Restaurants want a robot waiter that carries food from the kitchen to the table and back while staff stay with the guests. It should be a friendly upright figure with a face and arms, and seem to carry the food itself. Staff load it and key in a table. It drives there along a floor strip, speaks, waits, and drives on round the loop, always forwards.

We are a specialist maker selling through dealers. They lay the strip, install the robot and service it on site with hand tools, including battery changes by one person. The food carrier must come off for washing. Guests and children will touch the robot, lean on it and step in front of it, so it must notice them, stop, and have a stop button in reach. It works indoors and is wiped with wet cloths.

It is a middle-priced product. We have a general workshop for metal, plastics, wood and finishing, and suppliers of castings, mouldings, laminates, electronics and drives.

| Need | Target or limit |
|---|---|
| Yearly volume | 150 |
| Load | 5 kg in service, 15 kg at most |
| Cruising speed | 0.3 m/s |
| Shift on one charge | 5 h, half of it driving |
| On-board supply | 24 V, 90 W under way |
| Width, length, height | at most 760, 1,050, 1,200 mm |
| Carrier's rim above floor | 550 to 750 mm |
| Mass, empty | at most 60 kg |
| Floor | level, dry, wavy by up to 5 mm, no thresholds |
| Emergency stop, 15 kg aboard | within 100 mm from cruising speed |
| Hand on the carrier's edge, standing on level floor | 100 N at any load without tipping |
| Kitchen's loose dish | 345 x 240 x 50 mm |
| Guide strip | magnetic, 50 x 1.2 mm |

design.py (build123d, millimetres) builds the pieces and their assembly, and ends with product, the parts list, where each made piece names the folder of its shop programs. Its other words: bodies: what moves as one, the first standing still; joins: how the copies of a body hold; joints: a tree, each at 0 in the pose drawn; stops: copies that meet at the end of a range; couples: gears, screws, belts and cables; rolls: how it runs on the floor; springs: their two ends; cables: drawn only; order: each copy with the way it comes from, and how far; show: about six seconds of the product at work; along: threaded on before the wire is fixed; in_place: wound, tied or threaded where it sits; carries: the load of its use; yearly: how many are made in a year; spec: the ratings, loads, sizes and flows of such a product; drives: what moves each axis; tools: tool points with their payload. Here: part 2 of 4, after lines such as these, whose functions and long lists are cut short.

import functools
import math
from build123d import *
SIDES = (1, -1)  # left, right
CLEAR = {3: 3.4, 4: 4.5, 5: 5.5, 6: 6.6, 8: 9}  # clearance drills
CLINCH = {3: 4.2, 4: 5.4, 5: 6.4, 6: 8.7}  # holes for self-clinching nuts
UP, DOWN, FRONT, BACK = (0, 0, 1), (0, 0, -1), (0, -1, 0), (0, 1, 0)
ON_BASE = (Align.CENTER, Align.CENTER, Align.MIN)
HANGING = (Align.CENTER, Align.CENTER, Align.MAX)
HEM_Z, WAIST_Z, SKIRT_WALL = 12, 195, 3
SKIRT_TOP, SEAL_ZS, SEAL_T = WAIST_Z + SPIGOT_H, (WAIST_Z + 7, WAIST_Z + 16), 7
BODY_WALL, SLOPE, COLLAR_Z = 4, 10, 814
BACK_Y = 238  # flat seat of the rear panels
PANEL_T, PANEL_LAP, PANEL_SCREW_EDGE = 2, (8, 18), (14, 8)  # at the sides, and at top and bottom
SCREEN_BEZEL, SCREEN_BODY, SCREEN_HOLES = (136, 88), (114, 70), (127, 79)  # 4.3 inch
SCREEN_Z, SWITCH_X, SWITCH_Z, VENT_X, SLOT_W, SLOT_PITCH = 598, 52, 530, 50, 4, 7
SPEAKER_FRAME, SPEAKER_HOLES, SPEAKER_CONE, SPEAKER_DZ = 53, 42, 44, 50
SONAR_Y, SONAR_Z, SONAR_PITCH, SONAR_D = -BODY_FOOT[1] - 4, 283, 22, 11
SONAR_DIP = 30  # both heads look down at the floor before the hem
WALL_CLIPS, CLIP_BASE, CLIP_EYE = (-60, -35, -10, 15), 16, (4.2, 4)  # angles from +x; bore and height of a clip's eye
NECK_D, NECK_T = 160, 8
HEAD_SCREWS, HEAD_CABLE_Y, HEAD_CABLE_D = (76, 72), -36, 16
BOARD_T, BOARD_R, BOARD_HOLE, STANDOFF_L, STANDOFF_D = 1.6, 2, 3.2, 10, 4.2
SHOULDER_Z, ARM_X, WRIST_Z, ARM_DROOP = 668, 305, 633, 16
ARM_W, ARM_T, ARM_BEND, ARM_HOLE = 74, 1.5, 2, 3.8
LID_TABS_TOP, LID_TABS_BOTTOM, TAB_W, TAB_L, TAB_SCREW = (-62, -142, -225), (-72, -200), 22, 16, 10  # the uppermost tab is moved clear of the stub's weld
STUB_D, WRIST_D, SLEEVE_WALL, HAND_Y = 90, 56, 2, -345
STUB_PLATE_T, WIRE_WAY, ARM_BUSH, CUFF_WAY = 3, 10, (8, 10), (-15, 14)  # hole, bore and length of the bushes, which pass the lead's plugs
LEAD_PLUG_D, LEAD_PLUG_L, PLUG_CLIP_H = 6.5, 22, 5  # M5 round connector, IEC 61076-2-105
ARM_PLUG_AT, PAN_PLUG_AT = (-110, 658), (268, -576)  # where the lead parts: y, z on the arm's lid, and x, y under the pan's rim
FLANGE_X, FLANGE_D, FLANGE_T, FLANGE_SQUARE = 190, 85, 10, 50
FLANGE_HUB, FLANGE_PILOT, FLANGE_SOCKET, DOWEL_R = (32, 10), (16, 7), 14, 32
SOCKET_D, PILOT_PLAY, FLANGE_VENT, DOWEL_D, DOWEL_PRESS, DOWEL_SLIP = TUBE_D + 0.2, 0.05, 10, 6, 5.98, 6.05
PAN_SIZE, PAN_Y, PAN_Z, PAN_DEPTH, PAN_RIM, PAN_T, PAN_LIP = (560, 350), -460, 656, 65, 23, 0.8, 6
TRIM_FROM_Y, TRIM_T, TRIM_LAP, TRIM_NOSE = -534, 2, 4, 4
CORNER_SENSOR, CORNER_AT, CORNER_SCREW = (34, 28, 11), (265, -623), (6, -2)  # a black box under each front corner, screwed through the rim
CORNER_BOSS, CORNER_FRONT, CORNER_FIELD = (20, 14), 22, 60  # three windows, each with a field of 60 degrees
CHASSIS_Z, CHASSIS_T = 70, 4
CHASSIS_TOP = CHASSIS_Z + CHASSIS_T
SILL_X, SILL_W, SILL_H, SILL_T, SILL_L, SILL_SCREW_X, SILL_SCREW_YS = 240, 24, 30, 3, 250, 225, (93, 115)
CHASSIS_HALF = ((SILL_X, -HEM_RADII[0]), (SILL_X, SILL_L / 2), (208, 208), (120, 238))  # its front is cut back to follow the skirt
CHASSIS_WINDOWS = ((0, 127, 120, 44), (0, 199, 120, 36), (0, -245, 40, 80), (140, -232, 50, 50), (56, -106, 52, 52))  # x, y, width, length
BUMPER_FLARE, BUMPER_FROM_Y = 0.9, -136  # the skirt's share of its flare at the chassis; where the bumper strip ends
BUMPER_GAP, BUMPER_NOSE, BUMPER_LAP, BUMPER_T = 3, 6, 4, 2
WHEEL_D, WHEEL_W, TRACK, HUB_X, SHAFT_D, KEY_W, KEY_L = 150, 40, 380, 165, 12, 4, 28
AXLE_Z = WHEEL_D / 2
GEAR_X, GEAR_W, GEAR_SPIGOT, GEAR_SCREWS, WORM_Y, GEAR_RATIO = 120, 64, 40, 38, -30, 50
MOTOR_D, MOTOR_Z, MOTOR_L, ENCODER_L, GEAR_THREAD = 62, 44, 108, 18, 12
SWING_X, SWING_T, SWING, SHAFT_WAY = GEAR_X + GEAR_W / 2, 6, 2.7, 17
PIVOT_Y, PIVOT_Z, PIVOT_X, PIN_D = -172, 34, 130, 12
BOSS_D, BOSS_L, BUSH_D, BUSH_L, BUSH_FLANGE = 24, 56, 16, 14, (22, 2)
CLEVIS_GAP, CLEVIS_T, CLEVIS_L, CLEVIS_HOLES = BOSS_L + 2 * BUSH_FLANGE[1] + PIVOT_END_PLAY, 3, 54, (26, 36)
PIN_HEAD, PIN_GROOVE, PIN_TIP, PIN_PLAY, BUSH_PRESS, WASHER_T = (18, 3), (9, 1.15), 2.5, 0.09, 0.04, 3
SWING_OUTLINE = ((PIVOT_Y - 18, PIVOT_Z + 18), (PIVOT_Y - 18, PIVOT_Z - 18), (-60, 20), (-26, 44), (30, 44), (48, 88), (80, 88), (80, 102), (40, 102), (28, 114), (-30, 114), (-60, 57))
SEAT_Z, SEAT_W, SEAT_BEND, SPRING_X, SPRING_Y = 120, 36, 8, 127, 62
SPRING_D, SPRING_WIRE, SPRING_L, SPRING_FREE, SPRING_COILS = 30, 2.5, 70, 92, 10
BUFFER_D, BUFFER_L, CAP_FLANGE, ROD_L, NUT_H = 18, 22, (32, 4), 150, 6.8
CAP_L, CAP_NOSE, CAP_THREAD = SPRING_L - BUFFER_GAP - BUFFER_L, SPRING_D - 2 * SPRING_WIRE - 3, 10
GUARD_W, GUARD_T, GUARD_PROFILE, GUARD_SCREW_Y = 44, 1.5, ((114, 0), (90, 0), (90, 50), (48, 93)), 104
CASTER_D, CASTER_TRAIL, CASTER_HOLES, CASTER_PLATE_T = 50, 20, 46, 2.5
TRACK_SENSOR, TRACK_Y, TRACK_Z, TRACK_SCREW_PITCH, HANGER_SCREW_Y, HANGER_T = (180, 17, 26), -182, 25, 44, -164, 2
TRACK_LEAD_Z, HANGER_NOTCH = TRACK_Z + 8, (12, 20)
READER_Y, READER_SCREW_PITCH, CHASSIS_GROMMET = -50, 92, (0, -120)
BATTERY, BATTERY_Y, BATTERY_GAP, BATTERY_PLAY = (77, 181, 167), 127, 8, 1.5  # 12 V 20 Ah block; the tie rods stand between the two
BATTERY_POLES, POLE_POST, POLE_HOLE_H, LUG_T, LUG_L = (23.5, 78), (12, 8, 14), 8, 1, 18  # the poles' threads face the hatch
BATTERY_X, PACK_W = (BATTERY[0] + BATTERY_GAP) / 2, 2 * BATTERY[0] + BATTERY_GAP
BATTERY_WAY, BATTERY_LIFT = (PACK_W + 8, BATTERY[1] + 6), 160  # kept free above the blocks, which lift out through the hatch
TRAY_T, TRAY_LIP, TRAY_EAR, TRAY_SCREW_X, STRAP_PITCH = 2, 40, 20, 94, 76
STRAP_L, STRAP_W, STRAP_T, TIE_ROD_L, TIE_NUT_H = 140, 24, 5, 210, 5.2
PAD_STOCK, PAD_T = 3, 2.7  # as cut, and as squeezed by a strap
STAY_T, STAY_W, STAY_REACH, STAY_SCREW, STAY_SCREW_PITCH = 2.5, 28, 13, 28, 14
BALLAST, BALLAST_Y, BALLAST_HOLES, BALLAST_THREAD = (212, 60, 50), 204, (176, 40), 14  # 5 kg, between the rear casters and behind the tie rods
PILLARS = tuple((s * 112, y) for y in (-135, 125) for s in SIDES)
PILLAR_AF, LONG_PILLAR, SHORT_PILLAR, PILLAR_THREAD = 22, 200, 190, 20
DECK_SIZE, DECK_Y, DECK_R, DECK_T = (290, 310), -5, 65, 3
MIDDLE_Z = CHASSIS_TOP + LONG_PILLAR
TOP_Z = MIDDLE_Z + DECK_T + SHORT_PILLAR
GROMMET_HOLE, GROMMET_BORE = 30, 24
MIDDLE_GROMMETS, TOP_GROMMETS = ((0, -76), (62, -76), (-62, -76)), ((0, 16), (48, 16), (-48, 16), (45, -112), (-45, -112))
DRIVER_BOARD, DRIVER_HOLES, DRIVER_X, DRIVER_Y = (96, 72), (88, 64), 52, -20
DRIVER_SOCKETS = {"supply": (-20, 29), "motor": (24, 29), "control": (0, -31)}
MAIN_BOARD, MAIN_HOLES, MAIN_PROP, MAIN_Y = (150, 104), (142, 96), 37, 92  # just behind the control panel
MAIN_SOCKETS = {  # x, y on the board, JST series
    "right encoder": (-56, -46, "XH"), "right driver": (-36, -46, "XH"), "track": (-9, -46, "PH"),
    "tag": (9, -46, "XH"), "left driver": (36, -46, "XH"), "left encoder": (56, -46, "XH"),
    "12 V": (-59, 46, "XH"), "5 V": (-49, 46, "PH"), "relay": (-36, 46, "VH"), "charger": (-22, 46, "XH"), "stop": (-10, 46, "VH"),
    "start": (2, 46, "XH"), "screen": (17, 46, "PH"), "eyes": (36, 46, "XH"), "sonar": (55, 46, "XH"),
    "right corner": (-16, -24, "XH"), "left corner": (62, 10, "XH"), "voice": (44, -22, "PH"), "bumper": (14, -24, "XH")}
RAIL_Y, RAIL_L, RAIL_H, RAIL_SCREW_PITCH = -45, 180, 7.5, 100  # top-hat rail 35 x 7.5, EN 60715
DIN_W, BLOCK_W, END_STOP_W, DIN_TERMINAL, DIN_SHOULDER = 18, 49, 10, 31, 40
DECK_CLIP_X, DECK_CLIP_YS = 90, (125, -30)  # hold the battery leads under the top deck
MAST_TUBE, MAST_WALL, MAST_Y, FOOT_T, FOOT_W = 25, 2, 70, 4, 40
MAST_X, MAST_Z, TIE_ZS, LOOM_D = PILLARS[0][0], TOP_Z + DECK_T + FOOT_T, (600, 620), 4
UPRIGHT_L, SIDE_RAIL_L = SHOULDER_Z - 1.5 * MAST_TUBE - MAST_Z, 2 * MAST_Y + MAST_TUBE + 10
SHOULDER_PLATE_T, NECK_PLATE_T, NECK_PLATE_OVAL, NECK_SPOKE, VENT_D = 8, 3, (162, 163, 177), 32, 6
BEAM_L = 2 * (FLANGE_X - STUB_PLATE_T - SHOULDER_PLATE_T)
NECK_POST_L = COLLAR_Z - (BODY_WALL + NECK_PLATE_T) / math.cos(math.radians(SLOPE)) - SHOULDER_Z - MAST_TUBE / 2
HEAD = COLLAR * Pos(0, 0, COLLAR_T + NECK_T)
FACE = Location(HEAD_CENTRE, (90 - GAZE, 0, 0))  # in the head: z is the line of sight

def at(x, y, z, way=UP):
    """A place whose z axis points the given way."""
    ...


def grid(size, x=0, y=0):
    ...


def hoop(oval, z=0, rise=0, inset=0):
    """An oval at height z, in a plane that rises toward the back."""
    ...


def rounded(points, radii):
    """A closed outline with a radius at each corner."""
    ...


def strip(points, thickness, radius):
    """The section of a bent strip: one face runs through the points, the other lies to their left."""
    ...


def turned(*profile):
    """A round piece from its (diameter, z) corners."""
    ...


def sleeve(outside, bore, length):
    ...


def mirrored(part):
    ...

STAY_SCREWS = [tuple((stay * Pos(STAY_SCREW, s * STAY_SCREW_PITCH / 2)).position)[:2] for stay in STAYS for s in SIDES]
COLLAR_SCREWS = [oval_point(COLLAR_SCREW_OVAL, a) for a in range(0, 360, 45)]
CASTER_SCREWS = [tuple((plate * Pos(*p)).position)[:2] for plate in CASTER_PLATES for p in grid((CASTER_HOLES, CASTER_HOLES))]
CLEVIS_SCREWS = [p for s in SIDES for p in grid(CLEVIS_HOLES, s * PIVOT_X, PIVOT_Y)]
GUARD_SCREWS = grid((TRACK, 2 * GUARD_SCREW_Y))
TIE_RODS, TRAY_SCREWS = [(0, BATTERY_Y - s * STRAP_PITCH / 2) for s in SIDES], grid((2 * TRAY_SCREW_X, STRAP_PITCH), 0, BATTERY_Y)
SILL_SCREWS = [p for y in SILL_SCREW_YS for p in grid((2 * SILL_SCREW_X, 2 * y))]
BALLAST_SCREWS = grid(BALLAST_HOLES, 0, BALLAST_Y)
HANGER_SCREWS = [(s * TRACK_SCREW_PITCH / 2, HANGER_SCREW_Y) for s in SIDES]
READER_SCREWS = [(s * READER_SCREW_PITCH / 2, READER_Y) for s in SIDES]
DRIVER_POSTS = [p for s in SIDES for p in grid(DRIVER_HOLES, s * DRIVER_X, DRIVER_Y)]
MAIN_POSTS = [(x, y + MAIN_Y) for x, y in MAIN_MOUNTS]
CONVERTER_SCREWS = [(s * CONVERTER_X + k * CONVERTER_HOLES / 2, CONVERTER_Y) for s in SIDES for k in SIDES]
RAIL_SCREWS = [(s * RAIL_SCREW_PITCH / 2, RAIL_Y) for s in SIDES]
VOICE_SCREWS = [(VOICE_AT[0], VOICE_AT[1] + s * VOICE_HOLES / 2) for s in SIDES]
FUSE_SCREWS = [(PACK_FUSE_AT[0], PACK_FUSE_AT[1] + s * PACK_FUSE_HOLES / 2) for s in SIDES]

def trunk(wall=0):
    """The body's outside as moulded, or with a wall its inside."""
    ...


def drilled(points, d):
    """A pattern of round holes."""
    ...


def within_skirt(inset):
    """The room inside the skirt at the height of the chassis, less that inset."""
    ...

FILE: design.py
def make_bumper_strip():
    """A bought switching edge on the front of the chassis. The skirt's wall hangs free before it, and a foot that meets the hem bends the wall on to it."""
    with BuildPart() as bumper:
        with BuildSketch(Plane.XY.offset(-BUMPER_T)):
            add(within_skirt(BUMPER_GAP))
            add(within_skirt(BUMPER_GAP + BUMPER_NOSE + BUMPER_LAP), mode=Mode.SUBTRACT)
        extrude(amount=CHASSIS_T + 2 * BUMPER_T)
        extrude(within_skirt(BUMPER_GAP + BUMPER_NOSE), amount=CHASSIS_T, dir=UP, mode=Mode.SUBTRACT)
        split(bisect_by=Plane.XZ.offset(-BUMPER_FROM_Y))
    return bumper.part


def make_chassis():
    """Each drive slides into its well from the side; the windows save mass. Its front edge carries the bumper strip."""
    outline = [*CHASSIS_HALF, *((-x, y) for x, y in CHASSIS_HALF[::-1])]
    inner, outer, slot, front = GEAR_X - GEAR_W / 2 - 8, SILL_X + 20, WHEEL_D / 2 + 7, WORM_Y - MOTOR_D / 2 - 2
    well = [(inner, front), (HUB_X + 1, front), (HUB_X + 1, -slot), (outer, -slot), (outer, slot), (SWING_X - 3, slot), (SWING_X - 3, 44), (inner, 44)]
    with BuildPart() as chassis:
        with BuildSketch():
            add(rounded(outline, [20] * len(outline)))
            add(within_skirt(BUMPER_GAP + BUMPER_NOSE), mode=Mode.INTERSECT)
            for s in SIDES:
                add(rounded([(s * x, y) for x, y in well], (16, 5, 5, 0, 0, 5, 5, 16)), mode=Mode.SUBTRACT)
            for x, y, *size in CHASSIS_WINDOWS:
                with Locations(sorted({(s * x, y) for s in SIDES})):
                    RectangleRounded(*size, 12, mode=Mode.SUBTRACT)
            for points, d in ((PILLARS, CLEAR[8]), ([(s * SPRING_X, SPRING_Y) for s in SIDES], CLEAR[8]), ([CHASSIS_GROMMET], GROMMET_HOLE),
                              (BALLAST_SCREWS, CLEAR[6]), (CASTER_SCREWS + CLEVIS_SCREWS + SILL_SCREWS + TRAY_SCREWS + TIE_RODS, CLINCH[6]),
                              (GUARD_SCREWS + STAY_SCREWS + HANGER_SCREWS + READER_SCREWS, 4)):
                add(drilled(list(points), d), mode=Mode.SUBTRACT)
        extrude(amount=CHASSIS_T)
    return chassis.part


def make_sill():
    """Bridges a wheel well under the chassis; with it off, the wheel comes off its shaft from below."""
    with BuildPart() as sill:
        extrude(Plane.XZ * strip([(0, -SILL_H), (0, 0), (-SILL_W, 0)], SILL_T, SILL_T), amount=SILL_L / 2, both=True)
        extrude(drilled([(x - SILL_X, y) for x, y in SILL_SCREWS if x > 0], CLEAR[6]), amount=-SILL_T, mode=Mode.SUBTRACT)
    return sill.part


def make_ballast():
    """A sawn bar that hangs under the chassis' rear edge, against tipping forward. Its screws come from above, into tapped holes."""
    with BuildPart() as ballast:
        Box(*BALLAST, align=HANGING)
        extrude(drilled([(x, y - BALLAST_Y) for x, y in BALLAST_SCREWS], 6), amount=-BALLAST_THREAD, mode=Mode.SUBTRACT)
    return ballast.part


def make_clevis():
    """The bracket in which a swing arm pivots; it hangs under the chassis."""
    half, high = CLEVIS_GAP / 2 + CLEVIS_T, CHASSIS_Z - PIVOT_Z
    with BuildPart() as clevis:
        extrude(Plane.XZ * strip([(-half, high + 14), (-half, 0), (half, 0), (half, high + 14)], CLEVIS_T, CLEVIS_T), amount=CLEVIS_L / 2, both=True)
        fillet(clevis.edges().filter_by(Axis.X).group_by(Axis.Z)[-1], 8)
        with Locations(at(0, 0, high, (1, 0, 0))):
            Cylinder(PIN_D / 2, 4 * half, mode=Mode.SUBTRACT)
        extrude(drilled(grid(CLEVIS_HOLES), CLEAR[6]), amount=CLEVIS_T, mode=Mode.SUBTRACT)
    return clevis.part


def make_left_swing_arm():
    """Drawn about the wheel's axis, from the face that the gearbox is screwed to."""
    top, inner = SEAT_Z - AXLE_Z, SPRING_X - SWING_X - 17
    with BuildPart() as arm:
        with BuildSketch(Plane.YZ):
            add(rounded([(y, z - AXLE_Z) for y, z in SWING_OUTLINE], (14, 14, 20, 10, 12, 10, 6, 0, 4, 6, 10, 10)))
            Circle((GEAR_SPIGOT + 0.4) / 2, mode=Mode.SUBTRACT)
            Rectangle(SHAFT_WAY, AXLE_Z, align=(Align.CENTER, Align.MAX), mode=Mode.SUBTRACT)  # lets the gearmotor out downward
            add(drilled(grid((GEAR_SCREWS, GEAR_SCREWS)), CLEAR[5]), mode=Mode.SUBTRACT)
            add(drilled([(PIVOT_Y, PIVOT_Z - AXLE_Z)], BOSS_D + 0.2), mode=Mode.SUBTRACT)
        extrude(amount=SWING_T)
        seat = strip([(SWING_T, top - SEAT_BEND - 2 * SWING_T), (SWING_T, top), (inner, top)], SWING_T, SEAT_BEND)
        extrude(Plane.XZ.offset(-SPRING_Y) * seat, amount=SEAT_W / 2, both=True)
        with BuildSketch(Plane.XY.offset(top)):
            with Locations((SPRING_X - SWING_X, SPRING_Y)):
                SlotOverall(18, 10, rotation=90)  # the guide rod's way through the swing
        extrude(amount=-SWING_T, mode=Mode.SUBTRACT)
    return arm.part


def make_right_swing_arm():
    return mirrored(make_left_swing_arm())


def make_pivot_boss():
    with BuildPart() as boss:
        add(sleeve(BOSS_D, BUSH_D, BOSS_L))
        chamfer(boss.edges().filter_by(GeomType.CIRCLE), 0.5)
    return boss.part


def make_bush():
    (flange, t), d, bore = BUSH_FLANGE, BUSH_D + BUSH_PRESS, PIN_D  # the bore closes by 0.03 in the boss
    return turned((bore, -t), (flange, -t), (flange, 0), (d, 0), (d, BUSH_L - 0.5), (d - 1, BUSH_L), (bore + 0.6, BUSH_L), (bore, BUSH_L - 0.3))


PIN_GRIP = CLEVIS_GAP + 2 * CLEVIS_T + 0.6


def make_pivot_pin():
    (head, head_l), (groove, groove_w), d = PIN_HEAD, PIN_GROOVE, PIN_D - PIN_PLAY
    tip = PIN_GRIP + groove_w + PIN_TIP
    return turned((0, -head_l), (head, -head_l), (head, 0), (d, 0), (d, PIN_GRIP), (groove, PIN_GRIP), (groove, PIN_GRIP + groove_w),
                  (d, PIN_GRIP + groove_w), (d, tip - 0.8), (d - 1.6, tip), (0, tip))


def make_spring():
    return sleeve(SPRING_D, SPRING_D - 2 * SPRING_WIRE, SPRING_L)


def make_spring_cap():
    """Screws down the guide rod to set the preload; its nose carries the upper buffer."""
    (flange, t), nose = CAP_FLANGE, CAP_NOSE
    return turned((8, -t), (flange, -t), (flange, 0), (nose, 0), (nose, CAP_L - 1), (nose - 2, CAP_L), (CLEAR[8], CAP_L), (CLEAR[8], CAP_THREAD), (8, CAP_THREAD - 0.3))


def make_wheel_washer():
    return sleeve(22, CLEAR[5], WASHER_T)


def make_splash_guard():
    with BuildPart() as guard:
        section = strip([*((-y, z) for y, z in GUARD_PROFILE), *GUARD_PROFILE[::-1]], GUARD_T, 2)
        extrude(Plane.YZ * section, amount=GUARD_W / 2, both=True)
        extrude(drilled([(0, s * GUARD_SCREW_Y) for s in SIDES], CLEAR[4]), amount=GUARD_T, mode=Mode.SUBTRACT)
    return guard.part


def make_sensor_hanger():
    """Non-magnetic; its slots set the track sensor's height, and the notch passes the sensor's lead."""
    drop, y = CHASSIS_Z - TRACK_Z, HANGER_SCREW_Y - TRACK_Y
    with BuildPart() as hanger:
        extrude(Plane.YZ * strip([(y + 10, 0), (0, 0), (0, -drop)], HANGER_T, HANGER_T), amount=TRACK_SCREW_PITCH / 2 + 12, both=True)
        extrude(drilled([(s * TRACK_SCREW_PITCH / 2, y) for s in SIDES], CLEAR[4]), amount=-HANGER_T, mode=Mode.SUBTRACT)
        with BuildSketch(Plane.XZ):
            with Locations([(s * TRACK_SCREW_PITCH / 2, TRACK_SENSOR[2] / 2 - drop) for s in SIDES]):
                SlotOverall(14, CLEAR[4], rotation=90)
            with Locations((0, -drop)):
                SlotOverall(2 * HANGER_NOTCH[1], HANGER_NOTCH[0], rotation=90)
        extrude(amount=-HANGER_T, mode=Mode.SUBTRACT)
    return hanger.part


def make_battery_tray():
    """Lies on the chassis, held by its four ears. Each block stands on two rubber pads, between a lip and the sleeved tie rods."""
    half, long = PACK_W / 2 + BATTERY_PLAY + TRAY_T, BATTERY[1] / 2 + BATTERY_PLAY + TRAY_T
    with BuildPart() as tray:
        extrude(Plane.XZ * strip([(-half, TRAY_LIP), (-half, 0), (half, 0), (half, TRAY_LIP)], TRAY_T, TRAY_T), amount=(STRAP_PITCH - TRAY_EAR) / 2 - 2 * TRAY_T, both=True)
        extrude(Plane.YZ * strip([(-long, TRAY_LIP), (-long, 0), (long, 0), (long, TRAY_LIP)], TRAY_T, TRAY_T), amount=half - 4 * TRAY_T, both=True)
        with BuildSketch():
            with Locations([(0, s * STRAP_PITCH / 2) for s in SIDES]):
                SlotCenterToCenter(2 * TRAY_SCREW_X, TRAY_EAR)
        extrude(amount=TRAY_T)
        extrude(drilled([(x, y - BATTERY_Y) for x, y in TRAY_SCREWS + TIE_RODS], CLEAR[6]), amount=TRAY_T, mode=Mode.SUBTRACT)
    return tray.part


def strap_outline():
    with BuildSketch() as outline:
        RectangleRounded(STRAP_L, STRAP_W, 4)
        Circle(CLEAR[6] / 2, mode=Mode.SUBTRACT)
    return outline.sketch


def make_battery_strap():
    """Lies across both blocks and rocks on its middle, so that it bears on both alike. Two straps, each drawn down with 300 N
    by a self-locking wing nut, hold a block against 2.5 g. Its powder coat insulates it from the poles."""
    with BuildPart() as strap:
        extrude(strap_outline(), amount=STRAP_T)
    return strap.part


def make_battery_pad():
    with BuildPart() as pad:
        extrude(strap_outline(), amount=PAD_STOCK)
    return pad.part


def make_skirt_stay():
    """A Z bracket from the chassis to the top of the skirt's neck; the skirt's screw stands on its z axis."""
    high = SKIRT_TOP - SKIRT_WALL - CHASSIS_TOP - STAY_T
    with BuildPart() as stay:
        section = strip([(-10, high), (STAY_REACH, high), (STAY_REACH, 0), (STAY_SCREW + 8, 0)], STAY_T, STAY_T)
        extrude(Plane.XZ * section, amount=STAY_W / 2, both=True)
        extrude(drilled([(STAY_SCREW, s * STAY_SCREW_PITCH / 2) for s in SIDES], CLEAR[4]), amount=STAY_T, mode=Mode.SUBTRACT)
        with Locations((0, 0, high)):
            Cylinder(CLINCH[5] / 2, 3 * STAY_T, mode=Mode.SUBTRACT)
    return stay.part


def pillar(length):
    with BuildPart() as post:
        with BuildSketch():
            RegularPolygon(PILLAR_AF / 2, 6, major_radius=False)
        extrude(amount=length)
        core = PILLAR_THREAD + 5
        hole = turned((0, 0), (8, 0), (8, PILLAR_THREAD), (6.8, PILLAR_THREAD), (6.8, core), (0, core + 2))
        add([hole, hole.moved(at(0, 0, length, DOWN))], mode=Mode.SUBTRACT)
    return post.part


def make_long_pillar():
    return pillar(LONG_PILLAR)


def make_short_pillar():
    return pillar(SHORT_PILLAR)


def deck(*holes, notched=False):
    with BuildPart() as plate:
        with BuildSketch():
            with Locations((0, DECK_Y)):
                RectangleRounded(*DECK_SIZE, DECK_R)
            if notched:
                with Locations((0, BATTERY_Y)):
                    RectangleRounded(*BATTERY_WAY, 6, mode=Mode.SUBTRACT)
            for points, d in ((PILLARS, CLEAR[8]), *holes):
                add(drilled(list(points), d), mode=Mode.SUBTRACT)
        extrude(amount=DECK_T)
    return plate.part


def make_middle_deck():
    return deck((MIDDLE_GROMMETS, GROMMET_HOLE), (DRIVER_POSTS, STANDOFF_D), (CONVERTER_SCREWS, CLINCH[4]), (VOICE_SCREWS + FUSE_SCREWS, CLINCH[3]), notched=True)


def make_top_deck():
    return deck((TOP_GROMMETS, GROMMET_HOLE), (MAIN_POSTS, STANDOFF_D), (RAIL_SCREWS, CLINCH[4]))


# ---------------------------------------------------------------- mast, MIG welded

def make_mast_foot():
    ys = sorted({y for _, y in PILLARS})
    with BuildPart() as foot:
        with BuildSketch():
            with Locations((0, sum(ys) / 2)):
                SlotCenterToCenter(ys[1] - ys[0], FOOT_W, rotation=90)
            add(drilled([(0, y) for y in ys], CLEAR[8]), mode=Mode.SUBTRACT)
            add(drilled([(0, s * MAST_Y) for s in SIDES], VENT_D), mode=Mode.SUBTRACT)
        extrude(amount=FOOT_T)
    return foot.part


def square_tube(length, mitre=0):
    with BuildPart() as tube:
        with BuildSketch():
            RectangleRounded(MAST_TUBE, MAST_TUBE, MAST_WALL + 1)
            RectangleRounded(MAST_TUBE - 2 * MAST_WALL, MAST_TUBE - 2 * MAST_WALL, 1, mode=Mode.SUBTRACT)
        extrude(amount=length + MAST_TUBE)
        split(bisect_by=Plane(Location((0, 0, length), (mitre, 0, 0))), keep=Keep.BOTTOM)
    return tube.part


def make_upright():
    return square_tube(UPRIGHT_L)


def make_side_rail():
    return square_tube(SIDE_RAIL_L)


def make_shoulder_beam():
    return square_tube(BEAM_L)


def make_neck_post():
    return square_tube(NECK_POST_L, SLOPE)


def make_shoulder_plate():
    with BuildPart() as plate:
        with BuildSketch():
            Circle(STUB_D / 2)
            Circle(FLANGE_PILOT[0] / 2, mode=Mode.SUBTRACT)
            add(drilled(grid((FLANGE_SQUARE, FLANGE_SQUARE)), 8), mode=Mode.SUBTRACT)
            add(drilled([(DOWEL_R, 0)], DOWEL_SLIP), mode=Mode.SUBTRACT)
            add(drilled([(-DOWEL_R, 0)], WIRE_WAY), mode=Mode.SUBTRACT)
        extrude(amount=SHOULDER_PLATE_T)
    return plate.part


def make_neck_plate():
    """A spoked ring from which the body hangs; the collar's screws go into it."""
    with BuildPart() as plate:
        with BuildSketch(mode=Mode.PRIVATE) as windows:
            Circle(NECK_PLATE_OVAL[0] - 22)
            Circle(MAST_TUBE + 5, mode=Mode.SUBTRACT)
            with PolarLocations(0, 2, 45, 180):
                Rectangle(4 * NECK_D, NECK_SPOKE, mode=Mode.SUBTRACT)
            fillet(windows.vertices(), 4)
        with BuildSketch():
            add(Face(hoop(NECK_PLATE_OVAL)))
            add(windows.sketch, mode=Mode.SUBTRACT)
            add(drilled(COLLAR_SCREWS, CLINCH[4]), mode=Mode.SUBTRACT)
            Circle(VENT_D / 2, mode=Mode.SUBTRACT)
        extrude(amount=NECK_PLATE_T)
    return plate.part


# ---------------------------------------------------------------- worm gearmotor, wheel and caster (bought)

WORM_BEARING_ZS, OUTPUT_BEARING_X, SEAL_X = (-30, 30, MOTOR_Z + MOTOR_L - 9), 12, 28
KEY_X = HUB_X - GEAR_X + 5


def make_gear_case():
    """Drawn about the output shaft, which lies along x; the worm stands upright in front of it."""
    with BuildPart() as case:
        with BuildSketch(Plane.YZ):
            with Locations((-6, 1)):
                RectangleRounded(84, 74, 12)
        extrude(amount=GEAR_W / 2, both=True)
        with Locations((0, WORM_Y, MOTOR_Z)):
            Cylinder(MOTOR_D / 2, 8, align=HANGING)
        with Locations(at(0, 0, 0, (1, 0, 0))):
            Cylinder(GEAR_SPIGOT / 2, GEAR_W + 6)
            for d, length in ((54, 22), (32, 2 * (OUTPUT_BEARING_X + 9)), (26, GEAR_W + 6)):
                Cylinder(d / 2, length, mode=Mode.SUBTRACT)
        with Locations((0, WORM_Y, WORM_BEARING_ZS[0] - 2)):
            Cylinder(8, 2 * MOTOR_Z, align=ON_BASE, mode=Mode.SUBTRACT)
        with Locations(*[(0, WORM_Y, z) for z in WORM_BEARING_ZS[:2]]):
            Cylinder(11, 7, align=ON_BASE, mode=Mode.SUBTRACT)
        with Locations(*[at(s * GEAR_W / 2, y, z, (-s, 0, 0)) for s in SIDES for y, z in grid((GEAR_SCREWS, GEAR_SCREWS))]):
            Cylinder(5 / 2, GEAR_THREAD, align=ON_BASE, mode=Mode.SUBTRACT)
    return case.part


SHAFT_END = HUB_X + WHEEL_W - 4 - GEAR_X


def make_output_shaft():
    step, b = HUB_X - GEAR_X, OUTPUT_BEARING_X
    with BuildPart() as shaft:
        add(turned((0, -35), (15, -35), (15, -b), (19, -b), (19, b), (15, b), (15, step), (SHAFT_D - 0.02, step), (SHAFT_D - 0.02, SHAFT_END - 0.6),
                   (SHAFT_D - 1.2, SHAFT_END), (5, SHAFT_END), (5, SHAFT_END - 12), (0, SHAFT_END - 12)))
        add(make_key().moved(Pos(0, SHAFT_D / 2 - 2.5, KEY_X)), mode=Mode.SUBTRACT)
    return shaft.part


def make_key():  # DIN 6885 A
    with BuildPart() as key:
        with BuildSketch(Plane.XZ):
            with Locations((0, KEY_L / 2)):
                SlotOverall(KEY_L, KEY_W, rotation=90)
        extrude(amount=-KEY_W)
    return key.part


def make_worm_wheel():  # module 1, 50 teeth, drawn at its pitch circle
    return turned((19, -7), (49.6, -7), (49.6, 7), (19, 7))


def make_armature():
    """Worm, shaft, windings, commutator and the encoder's magnet."""
    tail = MOTOR_Z + MOTOR_L
    return turned((0, -31), (8, -31), (8, -16), (10, -16), (10, 16), (8, 16), (8, 54), (34, 54), (43, 62), (43, 116), (34, 124), (20, 124),
                  (20, 139), (8, 139), (8, tail + 5), (22, tail + 5), (22, tail + 9), (0, tail + 9))


def make_motor_can():
    """The can with its field magnets and tail bearing seat."""
    seat, bore = MOTOR_L - 9, MOTOR_D - 4
    return turned((bore, 0), (MOTOR_D, 0), (MOTOR_D, MOTOR_L - 3), (MOTOR_D - 6, MOTOR_L), (16, MOTOR_L), (16, seat + 7), (22, seat + 7),
                  (22, seat), (bore, seat), (bore, 76), (45, 76), (45, 14), (bore, 14))


def make_encoder():
    return turned((42, 0), (46, 0), (46, ENCODER_L - 2), (42, ENCODER_L), (0, ENCODER_L), (0, 11), (42, 11))


def make_wheel_hub():
    rim, start = WHEEL_D - 24, (TRACK - WHEEL_W) / 2 - HUB_X
    web, end = start + WHEEL_W / 2, start + WHEEL_W
    with BuildPart() as hub:
        add(turned((SHAFT_D + 1, 0), (32, 0), (36, web - 3), (rim - 8, web - 3), (rim - 6, start), (rim, start), (rim, end), (rim - 6, end),
                   (rim - 8, web + 3), (36, web + 3), (32, WHEEL_W), (SHAFT_D, WHEEL_W), (SHAFT_D, 0.5)))
        Box(KEY_W, SHAFT_D / 2 + 1.8, WHEEL_W, align=(Align.CENTER, Align.MIN, Align.MIN), mode=Mode.SUBTRACT)
        with PolarLocations(39, 5):
            Cylinder(13, 4 * WHEEL_W, mode=Mode.SUBTRACT)
    return hub.part


def make_tyre():
    with BuildPart() as tyre:
        add(sleeve(WHEEL_D, WHEEL_D - 24, WHEEL_W))
        fillet(tyre.edges().filter_by(GeomType.CIRCLE).group_by(SortBy.RADIUS)[-1], 6)
    return tyre.part


def make_caster_plate():
    with BuildPart() as plate:
        with BuildSketch(Plane.XY.offset(CHASSIS_Z)):
            RectangleRounded(CASTER_HOLES + 14, CASTER_HOLES + 14, 6)
            add(drilled(grid((CASTER_HOLES, CASTER_HOLES)), CLEAR[6]), mode=Mode.SUBTRACT)
        extrude(amount=-CASTER_PLATE_T)
        add(turned((0, 53), (16, 53), (16, 56), (10, 56), (10, 62), (42, 62), (44, CHASSIS_Z - 1), (0, CHASSIS_Z - 1)))  # race and king pin
    return plate.part


def make_caster_fork():
    r = CASTER_D / 2
    with BuildPart() as fork:
        add(turned((10.1, 56.05), (42, 56.05), (42, 61.95), (10.1, 61.95)))
        leg = rounded([(-16, 58), (16, 58), (CASTER_TRAIL + 11, r - 8), (CASTER_TRAIL - 8, r - 8)], (0, 0, 6, 6))
        for x in (-13, 11):
            extrude(Plane.YZ.offset(x) * leg, amount=2)
        with Locations(at(0, CASTER_TRAIL, r, (1, 0, 0))):
            Cylinder(4, 30)
    return fork.part


def make_caster_wheel():
    with BuildPart() as wheel:
        add(turned((8.1, -10.8), (16, -10.8), (16, -10), (CASTER_D, -10), (CASTER_D, 10), (16, 10), (16, 10.8), (8.1, 10.8)))
        fillet(wheel.edges().filter_by(GeomType.CIRCLE).group_by(SortBy.RADIUS)[-1], 3)
    return wheel.part



def make_battery():
    w, d, h = BATTERY
    with BuildPart() as battery:
        Box(w, d, h, align=ON_BASE)
        fillet(battery.edges().filter_by(Axis.Z), 4)
        with Locations([(s * BATTERY_POLES[0], BATTERY_POLES[1], h) for s in SIDES]):
            Box(*POLE_POST, align=ON_BASE)
            with Locations(at(0, 0, POLE_HOLE_H, BACK)):
                Cylinder(5 / 2, POLE_POST[1], mode=Mode.SUBTRACT)
        with Locations((0, 0, h)):
            Box(26, 110, 3, align=HANGING, mode=Mode.SUBTRACT)
        with Locations((0, 0, h - 1)):
            Box(20, 110, 1, align=HANGING)  # its carrying strap, laid flat in a recess
    return battery.part


def make_ring_lug():  # DIN 46237, 5-2.5
    """Its barrel points along y."""
    with BuildPart() as lug:
        with BuildSketch():
            Circle(5)
            Rectangle(4, LUG_L - 4, align=(Align.CENTER, Align.MIN))
            Circle(5.3 / 2, mode=Mode.SUBTRACT)
        extrude(amount=LUG_T)
        with Locations(at(0, LUG_L, LUG_T, FRONT)):
            Cylinder(3, 10, align=ON_BASE)
    return lug.part


def eared_box(size, pitch, screw):
    """A potted module with a screw ear at each end of x."""
    with BuildPart() as module:
        Box(*size, align=ON_BASE)
        fillet(module.edges().filter_by(Axis.Z), 3)
        with BuildSketch():
            SlotCenterToCenter(pitch, 3 * screw)
            add(drilled([(s * pitch / 2, 0) for s in SIDES], CLEAR[screw]), mode=Mode.SUBTRACT)
        extrude(amount=3)
    return module.part


def make_track_sensor():
    with BuildPart() as sensor:
        Box(*TRACK_SENSOR, align=(Align.CENTER, Align.MAX, Align.MIN))
        with Locations(*[at(s * TRACK_SCREW_PITCH / 2, 0, TRACK_SENSOR[2] / 2, FRONT) for s in SIDES]):
            Cylinder(4 / 2, 9, align=ON_BASE, mode=Mode.SUBTRACT)
    return sensor.part


def make_sonar():
    """Its case stands upright behind the wall; sender and receiver lean down out of it."""
    with BuildPart() as sonar:
        with Locations((0, 6, -6)):
            Box(20, SONAR_PITCH + 20, 14, align=HANGING)
        with Locations([(0, s * SONAR_PITCH / 2) for s in SIDES]):
            Cylinder((SONAR_D - 0.3) / 2, 14, rotation=(SONAR_DIP, 0, 0), align=HANGING)
    return sonar.part


def make_corner_sensor():
    """Hangs by its boss in the corner of the pan's rim. Its three windows look ahead, along the rim and out to the side."""
    (w, d, h), drop = CORNER_SENSOR, PAN_LIP + TRIM_T - 0.5
    nose = Vector(CORNER_FRONT / 2, -d / 2)
    cheek = Vector(w / 2, nose.Y + (w / 2 - nose.X) * math.tan(math.radians(CORNER_FIELD)))
    side, middle = [(nose.X, nose.Y), (cheek.X, cheek.Y), (w / 2, d / 2)], (nose + cheek) / 2
    with BuildPart() as sensor:
        with BuildSketch():
            RectangleRounded(*CORNER_BOSS, 6)
            add(drilled([(s * CORNER_SCREW[0], CORNER_SCREW[1]) for s in SIDES], 3), mode=Mode.SUBTRACT)
        extrude(amount=-drop)
        with BuildSketch(Plane.XY.offset(-drop)):
            add(rounded([*side, *((-x, y) for x, y in side[::-1])], [2] * 6))
        extrude(amount=-h)
        with Locations(Pos(0, nose.Y), *[Location((s * middle.X, middle.Y, 0), s * CORNER_FIELD) for s in SIDES]):
            with Locations((0, 0, -drop - h / 2)):
                Box(7, 1, 5, mode=Mode.SUBTRACT)
    return sensor.part


def make_lead_plug():
    """The half with the pins; it mates at z = 0, and its lead leaves along z."""
    return turned((0, -4), (5, -4), (5, 0), (LEAD_PLUG_D, 0), (LEAD_PLUG_D, LEAD_PLUG_L - 6), (4.5, LEAD_PLUG_L), (0, LEAD_PLUG_L))


def make_lead_socket():
    """The half with the coupling nut."""
    return turned((0, -4.5), (5, -4.5), (5, 0), (LEAD_PLUG_D, 0), (LEAD_PLUG_D, 6 - LEAD_PLUG_L), (4.5, -LEAD_PLUG_L), (0, -LEAD_PLUG_L))


def cable_clip(bore, high):
    """A self-adhesive base with an open eye; the cable runs along y."""
    with BuildPart() as clip:
        Box(CLIP_BASE, CLIP_BASE, 1.5, align=ON_BASE)
        Box(bore + 3, 6, 2 * high, align=ON_BASE)
        with Locations((0, 0, high)):
            Cylinder(bore / 2, CLIP_BASE, rotation=(90, 0, 0), mode=Mode.SUBTRACT)
            Box(bore / 2, CLIP_BASE, high, align=ON_BASE, mode=Mode.SUBTRACT)
    return clip.part


def make_neck_plug():
    """A latching wire-to-wire pair, mated; the lead runs along z."""
    with BuildPart() as plug:
        Box(16, 7, 24)
        with Locations((0, 4.5, 0)):
            Box(5, 2, 12)
    return plug.part


def make_din_rail():
    with BuildPart() as rail:
        hat = [(-17.5, RAIL_H - 1), (-13.5, RAIL_H - 1), (-13.5, 0), (13.5, 0), (13.5, RAIL_H - 1), (17.5, RAIL_H - 1)]
        extrude(Plane.YZ * strip(hat, 1, 0.8), amount=RAIL_L / 2, both=True)
        extrude(drilled([(s * RAIL_SCREW_PITCH / 2, 0) for s in SIDES], CLEAR[4]), amount=1, mode=Mode.SUBTRACT)
    return rail.part


def din_device(width, height, toggle=0, depth=40):
    """Clips on the top-hat rail; a screw terminal sits on each shoulder."""
    shoulder_z = min(DIN_SHOULDER, height - 8)
    half = [(17.5, RAIL_H), (17.5, RAIL_H - 1), (16.3, RAIL_H - 1), (16.3, 4), (depth, 4), (depth, shoulder_z), (0.55 * depth, shoulder_z), (0.55 * depth, height)]
    with BuildPart() as device:
        extrude(Plane.YZ * rounded([*half, *((-y, z) for y, z in half[::-1])], ()), amount=width / 2, both=True)
        if toggle:
            with Locations((0, 6, height)):
                Box(width - 6, 9, toggle, align=ON_BASE)
    return device.part

def make_cable_tie():
    """Round an upright and the loom that lies along its inner face."""
    with BuildPart() as tie:
        with BuildSketch():
            with Locations((-LOOM_D / 2, 0)):
                RectangleRounded(MAST_TUBE + LOOM_D + 2.4, MAST_TUBE + 2.4, MAST_WALL + 2.2)
                RectangleRounded(MAST_TUBE + LOOM_D, MAST_TUBE, MAST_WALL + 1, mode=Mode.SUBTRACT)
        extrude(amount=2.4, both=True)
    return tie.part


def make_speaker():
    with BuildPart() as speaker:
        with BuildSketch():
            RectangleRounded(SPEAKER_FRAME, SPEAKER_FRAME, 5)
            add(drilled(grid((SPEAKER_HOLES, SPEAKER_HOLES)), CLEAR[3]), mode=Mode.SUBTRACT)
        extrude(amount=2)
        add(turned((0, 1), (50, 1), (50, 4), (30, 13), (32, 13), (32, 24), (0, 24)))
        add(turned((0, 0), (SPEAKER_CONE, 0), (14, 9), (0, 6)), mode=Mode.SUBTRACT)
    return speaker.part


def make_touch_screen():
    with BuildPart() as screen:
        with BuildSketch():
            RectangleRounded(*SCREEN_BEZEL, 4)
            add(drilled(grid(SCREEN_HOLES), CLEAR[3]), mode=Mode.SUBTRACT)
        extrude(amount=4)
        Box(*SCREEN_BODY, 22, align=HANGING)
        fillet(screen.edges().filter_by(Axis.Z).group_by(Axis.Z)[0], 3)
        with Locations((0, 0, 4)):
            Box(96, 55, 1, align=HANGING, mode=Mode.SUBTRACT)
    return screen.part


def panel_part(d, depth, *front):
    """A threaded barrel behind the panel's face, and its front by (diameter, z) corners."""
    return turned((0, -depth), (d - 3, -depth), (d - 3, -14), (d, -14), (d, 0), *front)


def make_stop_button():
    return panel_part(22, 42, (29, 0), (29, 11), (24, 14), (17, 14), (17, 31), (0, 31))


def make_stop_cap():
    return turned((0, 31), (38, 31), (40, 33), (40, 38), (34, 42), (20, 44.5), (0, 45))


def make_start_button():
    return panel_part(12, 24, (17, 0), (17, 3), (12, 3), (12, 7), (19, 7), (19, 11), (15, 13), (0, 13))


def make_main_switch():
    with BuildPart() as switch:
        add(panel_part(22, 36, (29, 0), (29, 5), (24, 7), (0, 7)))
        Box(6, 22, 16, align=ON_BASE)
    return switch.part


def make_charge_socket():
    return panel_part(22, 26, (28, 0), (28, 3), (20, 3), (20, 8), (16, 8), (16, -6), (0, -6))


def make_socket_cap():
    return turned((19.6, 3), (25, 3), (25, 9), (23, 10.5), (0, 10.5), (0, 8), (19.6, 8))


def snap_bush(hole, bore, length=6):
    return turned((bore, -length), (hole - 1, -length), (hole, 1 - length), (hole, 0), (hole + 4, 0), (hole + 4, 1.6), (bore + 2, 1.6), (bore, 0.6))


# ---------------------------------------------------------------- standard parts

def screw(d, length, head, socket, deep):
    """Any headed screw: the head by (diameter, z) corners, with a hexagon socket."""
    tip = 0.1 * d
    with BuildPart() as bolt:
        add(turned((0, -length), (d - 2 * tip, -length), (d, tip - length), (d, 0), *head, (0, head[-1][1])))
        with BuildSketch(Plane.XY.offset(head[-1][1])):
            RegularPolygon(socket / 2, 6, major_radius=False)
        extrude(amount=-deep, mode=Mode.SUBTRACT)
    return bolt.part


@functools.cache
def cap_screw(d, length):  # ISO 4762
    head, socket = {4: (7, 3), 5: (8.5, 4), 6: (10, 5), 8: (13, 6)}[d]
    return screw(d, length, [(head, 0), (head, 0.9 * d), (0.9 * head, d)], socket, d / 2)


@functools.cache
def button_screw(d, length):  # ISO 7380
    head, socket, high = 1.9 * d if d < 6 else 1.75 * d, {3: 2, 4: 2.5, 5: 3, 6: 4}[d], 0.55 * d
    return screw(d, length, [(head, 0), (head, 0.15 * high), (0.9 * head, 0.4 * high), (0.5 * head, high)], socket, 0.6 * high)


def nut(d, flats, high):
    with BuildPart() as hexagon:
        with BuildSketch():
            RegularPolygon(flats / 2, 6, major_radius=False)
            Circle(d / 2, mode=Mode.SUBTRACT)
        extrude(amount=high)
    return hexagon.part


@functools.cache
def clinch_nut(d):
    body, high = {3: (6.3, 1.5), 4: (7.9, 2), 5: (8.7, 2), 6: (11, 4)}[d]
    return turned((d, -0.9), (CLINCH[d], -0.9), (CLINCH[d], 0), (body, 0), (body, high), (d, high))


def make_lock_nut():  # ISO 10511, M3
    with BuildPart() as lock:
        add(nut(3, 5.5, 2.4))
        add(turned((3, 2.4), (5.2, 2.4), (4.4, 4), (3, 4)))
    return lock.part


def make_hatch_screw():  # DIN 464, M4
    return turned((0, -6), (3.2, -6), (4, -5.6), (4, 0), (8, 0), (8, 6), (15, 6), (16, 6.5), (16, 9), (15, 9.5), (0, 9.5))


def make_wing_nut():  # M6, as DIN 315, with a nylon insert
    wing = [(4, 2.8), (11.5, 7.2), (15, 13.8), (10.2, 15.6), (4, 7.8)]
    with BuildPart() as wing_nut:
        add(turned((6, 0), (12, 0), (9.6, 7.8), (6, 7.8)))
        for s in SIDES:
            extrude(Plane.XZ * rounded([(s * x, z) for x, z in wing], ()), amount=1.2, both=True)
    return wing_nut.part


def rod(d, z0, z1):
    return turned((0, z0), (d - 1.2, z0), (d, z0 + 0.6), (d, z1 - 0.6), (d - 1.2, z1), (0, z1))


def make_e_clip():  # DIN 6799, 9
    with BuildPart() as clip:
        add(sleeve(18.5, PIN_GROOVE[0], 1.1))
        Box(7.8, 20, 4, align=(Align.CENTER, Align.MAX, Align.CENTER), mode=Mode.SUBTRACT)
    return clip.part


# ---------------------------------------------------------------- places

def axial(side, x, y=0, z=AXLE_Z):
    """On a cross axis of that side, with z outward and y up."""
    return Plane((side * x, y, z), (0, side, 0), (side, 0, 0)).location


def rear(x, z, out=0):
    """On the body's back, with z outward and y up."""
    return Plane((x, BACK_Y + out, z), (-1, 0, 0), BACK).location


def standing(points, z, way=UP):
    return [at(x, y, z, way) for x, y in points]


def both(*places):
    """Places for the left side, then the right."""
    return [place(s) for s in SIDES for place in places]


def shoulder(side):
    return Pos(side * ARM_X, 0, SHOULDER_Z)


def lid_screw_place(side, tab):
    point = tab.from_local_coords((TAB_SCREW, 0, 0))
    return at(side * (ARM_X + point.X), point.Y, SHOULDER_Z + point.Z, tuple(tab.z_dir))


def behind(place, depth):
    """Where a nut stands, that far under a screw's head."""
    return place * Pos(0, 0, -depth) * Rot(180, 0, 0)


def wall_place(degrees):
    """On the inside of the body at the sonar's height, with z inward and y along the wall."""
    way = Vector(1, 0).rotate(Axis.Z, degrees)
    point, normal = max(trunk(BODY_WALL).find_intersection_points(Axis((0, 0, SONAR_Z), way)), key=lambda hit: hit[0].dot(way))
    return Plane(point, Vector(UP) - normal * normal.Z, -normal).offset(0.1).location


def corner_place(side):
    return Pos(side * CORNER_AT[0], CORNER_AT[1], PAN_Z - PAN_T)


def arm_plug_place(side):
    return at(side * (LID_X + PLUG_CLIP_H), *ARM_PLUG_AT, FRONT)


def pan_plug_place(side):
    return at(side * PAN_PLUG_AT[0], PAN_PLUG_AT[1], PAN_Z - PAN_T - PLUG_CLIP_H, FRONT)


MIDDLE_TOP, TOP_TOP = MIDDLE_Z + DECK_T, TOP_Z + DECK_T
SPRING_TOP = SEAT_Z + SPRING_L
SPRING_POSTS = [(s * SPRING_X, SPRING_Y) for s in SIDES]
LID_X = ARM_X - ARM_W / 2 + ARM_T
EYES = HEAD * FACE
NECK_PLUG = HEAD * Pos(0, HEAD_CABLE_Y, -45)
DECK_CLIPS = [(s * DECK_CLIP_X, y) for s in SIDES for y in DECK_CLIP_YS]


# ---------------------------------------------------------------- the harness
# Rails
#   24 V, 16 A   two 12 V 20 Ah batteries in series through two flexible leads and a 20 A blade fuse > 16 A breaker > main switch > terminal block
#   24 V, 14 A   terminal block > drive relay > both motor drivers (MOSFET bridges that chop at 7 A, driving or braking) > motors (3.5 A rated)
#   24 V, 3 A    terminal block > 3 A fuse > both converters, and a sense core to the main board, which parks the robot at 22 V
#   12 V, 2 A    converter > main board (its own 5 V for controller, encoders, tag reader, sonar and corner sensors), track sensor, voice module, drive relay's coil
#   5 V, 2 A     converter > main board > touch screen and eye boards
#   29 V, 6 A    charger > capped socket > blocking diode > 10 A fuse > breaker > batteries; without a charger the socket's pins are dead
# The terminal block's half beside the relay is its plus pole, the outer half its minus pole.
# Stop circuit: 12 V > stop button (normally closed) > drive relay's coil > two transistors in series on the main board, the controller's and that of
# the contact loop. The button, a touch, a lost track, a plugged-in charger or the main switch drops the relay, until the start button is pressed.
# One contact cuts the drivers' supply; the other shuts each bridge off and drops its brake relay, which throws the motor on 15 ohm.
# From 0.47 m/s that is 1.15 A. It slows the armatures (100 kg mm2 each) and the loaded robot by 1.06 m/s2 at most, and stops them in 134 mm,
# or in 72 from the cruising 0.3 m/s. Ordinary stops are ramped at 0.5 m/s2.
# At rest the worms' drag holds it on a level floor; it has no holding brake, and is not for ramps.
# Contact loop: main board > left arm > the pan's edge trim > right arm > bumper strip > 8.2 kilohm. A pressed edge or an open plug trips it.
# The skirt reaches the strip under 25 to 50 N at the height of a shoe, anywhere within 60 degrees of straight ahead.
# Obstacles: the sonar's beam spans from level to 60 degrees down, and meets a 70 mm shoe until that is 40 mm from the hem; the polished floor
# sends no echo back. Each corner sensor reports ranges over 180 degrees, from a line 7 mm behind the trim's nose. The robot stops for anything
# within 300 mm ahead of pan and hands, and in a bend for anything in the band that the inner arm will sweep. It drives forward only.
# Each encoder, driver, sensor, button, the bumper strip, the screen, the eyes and the voice module has its own polarised socket on the main board.
# The leads of both converters, the stop button, the relay, the track sensor, the screen, the eyes and the voice module each fit one socket only, by series and pole count.
# The leads of body and head are plugged there last, through the control panel's opening; the head's also parts at the neck plug.
# Each arm's lead parts under the arm's cover and under the pan's rim, and these plugs pass every bush and the hand.

def lead(d, colour, *corners, end="frame"):
    """A cable through these corners, each bent to 3.3 diameters or more; its first point lies on the body named by end."""
    points = [Vector(c) for c in corners]
    ways = [(b - a).normalized() for a, b in zip(points, points[1:])]
    through = [(points[0], ways[0])]
    for corner, a, b in zip(points[1:], ways, ways[1:]):
        cut = max(3.3 * d * math.tan(math.radians(a.get_angle(b)) / 2), 1.5 * d)
        through += [(p, way) for p, way in ((corner - a * cut, a), (corner + b * cut, b)) if (p - through[-1][0]).length > 1.5]
    through = [t for t in through if (t[0] - points[-1]).length > 1.5] + [(points[-1], ways[-1])]
    return {"d": d, "finish": f"{colour} plastic",
            "through": [[end if k == 0 else "frame", [round(v, 1) for v in p], [round(v, 3) for v in way]] for k, (p, way) in enumerate(through)]}


def above(point, z):
    return point[0], point[1], z


def hop(d, colour, a, b, over, *by):
    """From one terminal up to that height over the top deck, across, and down on another."""
    z = TOP_TOP + over
    return lead(d, colour, a, above(a, z), *(above(p, z) for p in by), above(b, z), b)


def din(x, side):
    return x, RAIL_Y + side * DIN_TERMINAL, TOP_TOP + DIN_SHOULDER


def socket(name):
    x, y, _ = MAIN_SOCKETS[name]
    return x, MAIN_Y + y, TOP_Z + STANDOFF_L + BOARD_T


def driver(side, name, dx=0):
    x, y = DRIVER_SOCKETS[name]
    return side * DRIVER_X + x + dx, DRIVER_Y + y, MIDDLE_Z + STANDOFF_L + BOARD_T


def plugged(name, over, x, y):
    """The last corners of a cable that rises at x, y to that height over the top deck, and drops into a socket of the main board."""
    return (x, y, TOP_TOP + over), above(socket(name), TOP_TOP + over), socket(name)


def on(place, x, y, z):
    return tuple((place * Pos(x, y, z)).position)


def dropped(d, colour, start, over, way, low, end):
    """From a terminal, at that height over the top deck, down through a bush and across at height low to one on the middle deck."""
    z = TOP_TOP + over
    return lead(d, colour, start, above(start, z), above(way, z), above(way, low), above(end, low), end)


def to_panel(d, colour, start, over, x, depth, z=SWITCH_Z):
    """From a terminal, at that height over the top deck, to a part in the control panel, with a loop that lets the panel be laid aside."""
    high, hang = TOP_TOP + over, TOP_TOP + 5
    return lead(d, colour, start, above(start, high), (x, 160, high), (x, 160, hang), (x, 188, hang), (x, 188, z), (x, BACK_Y + PANEL_T - depth, z))
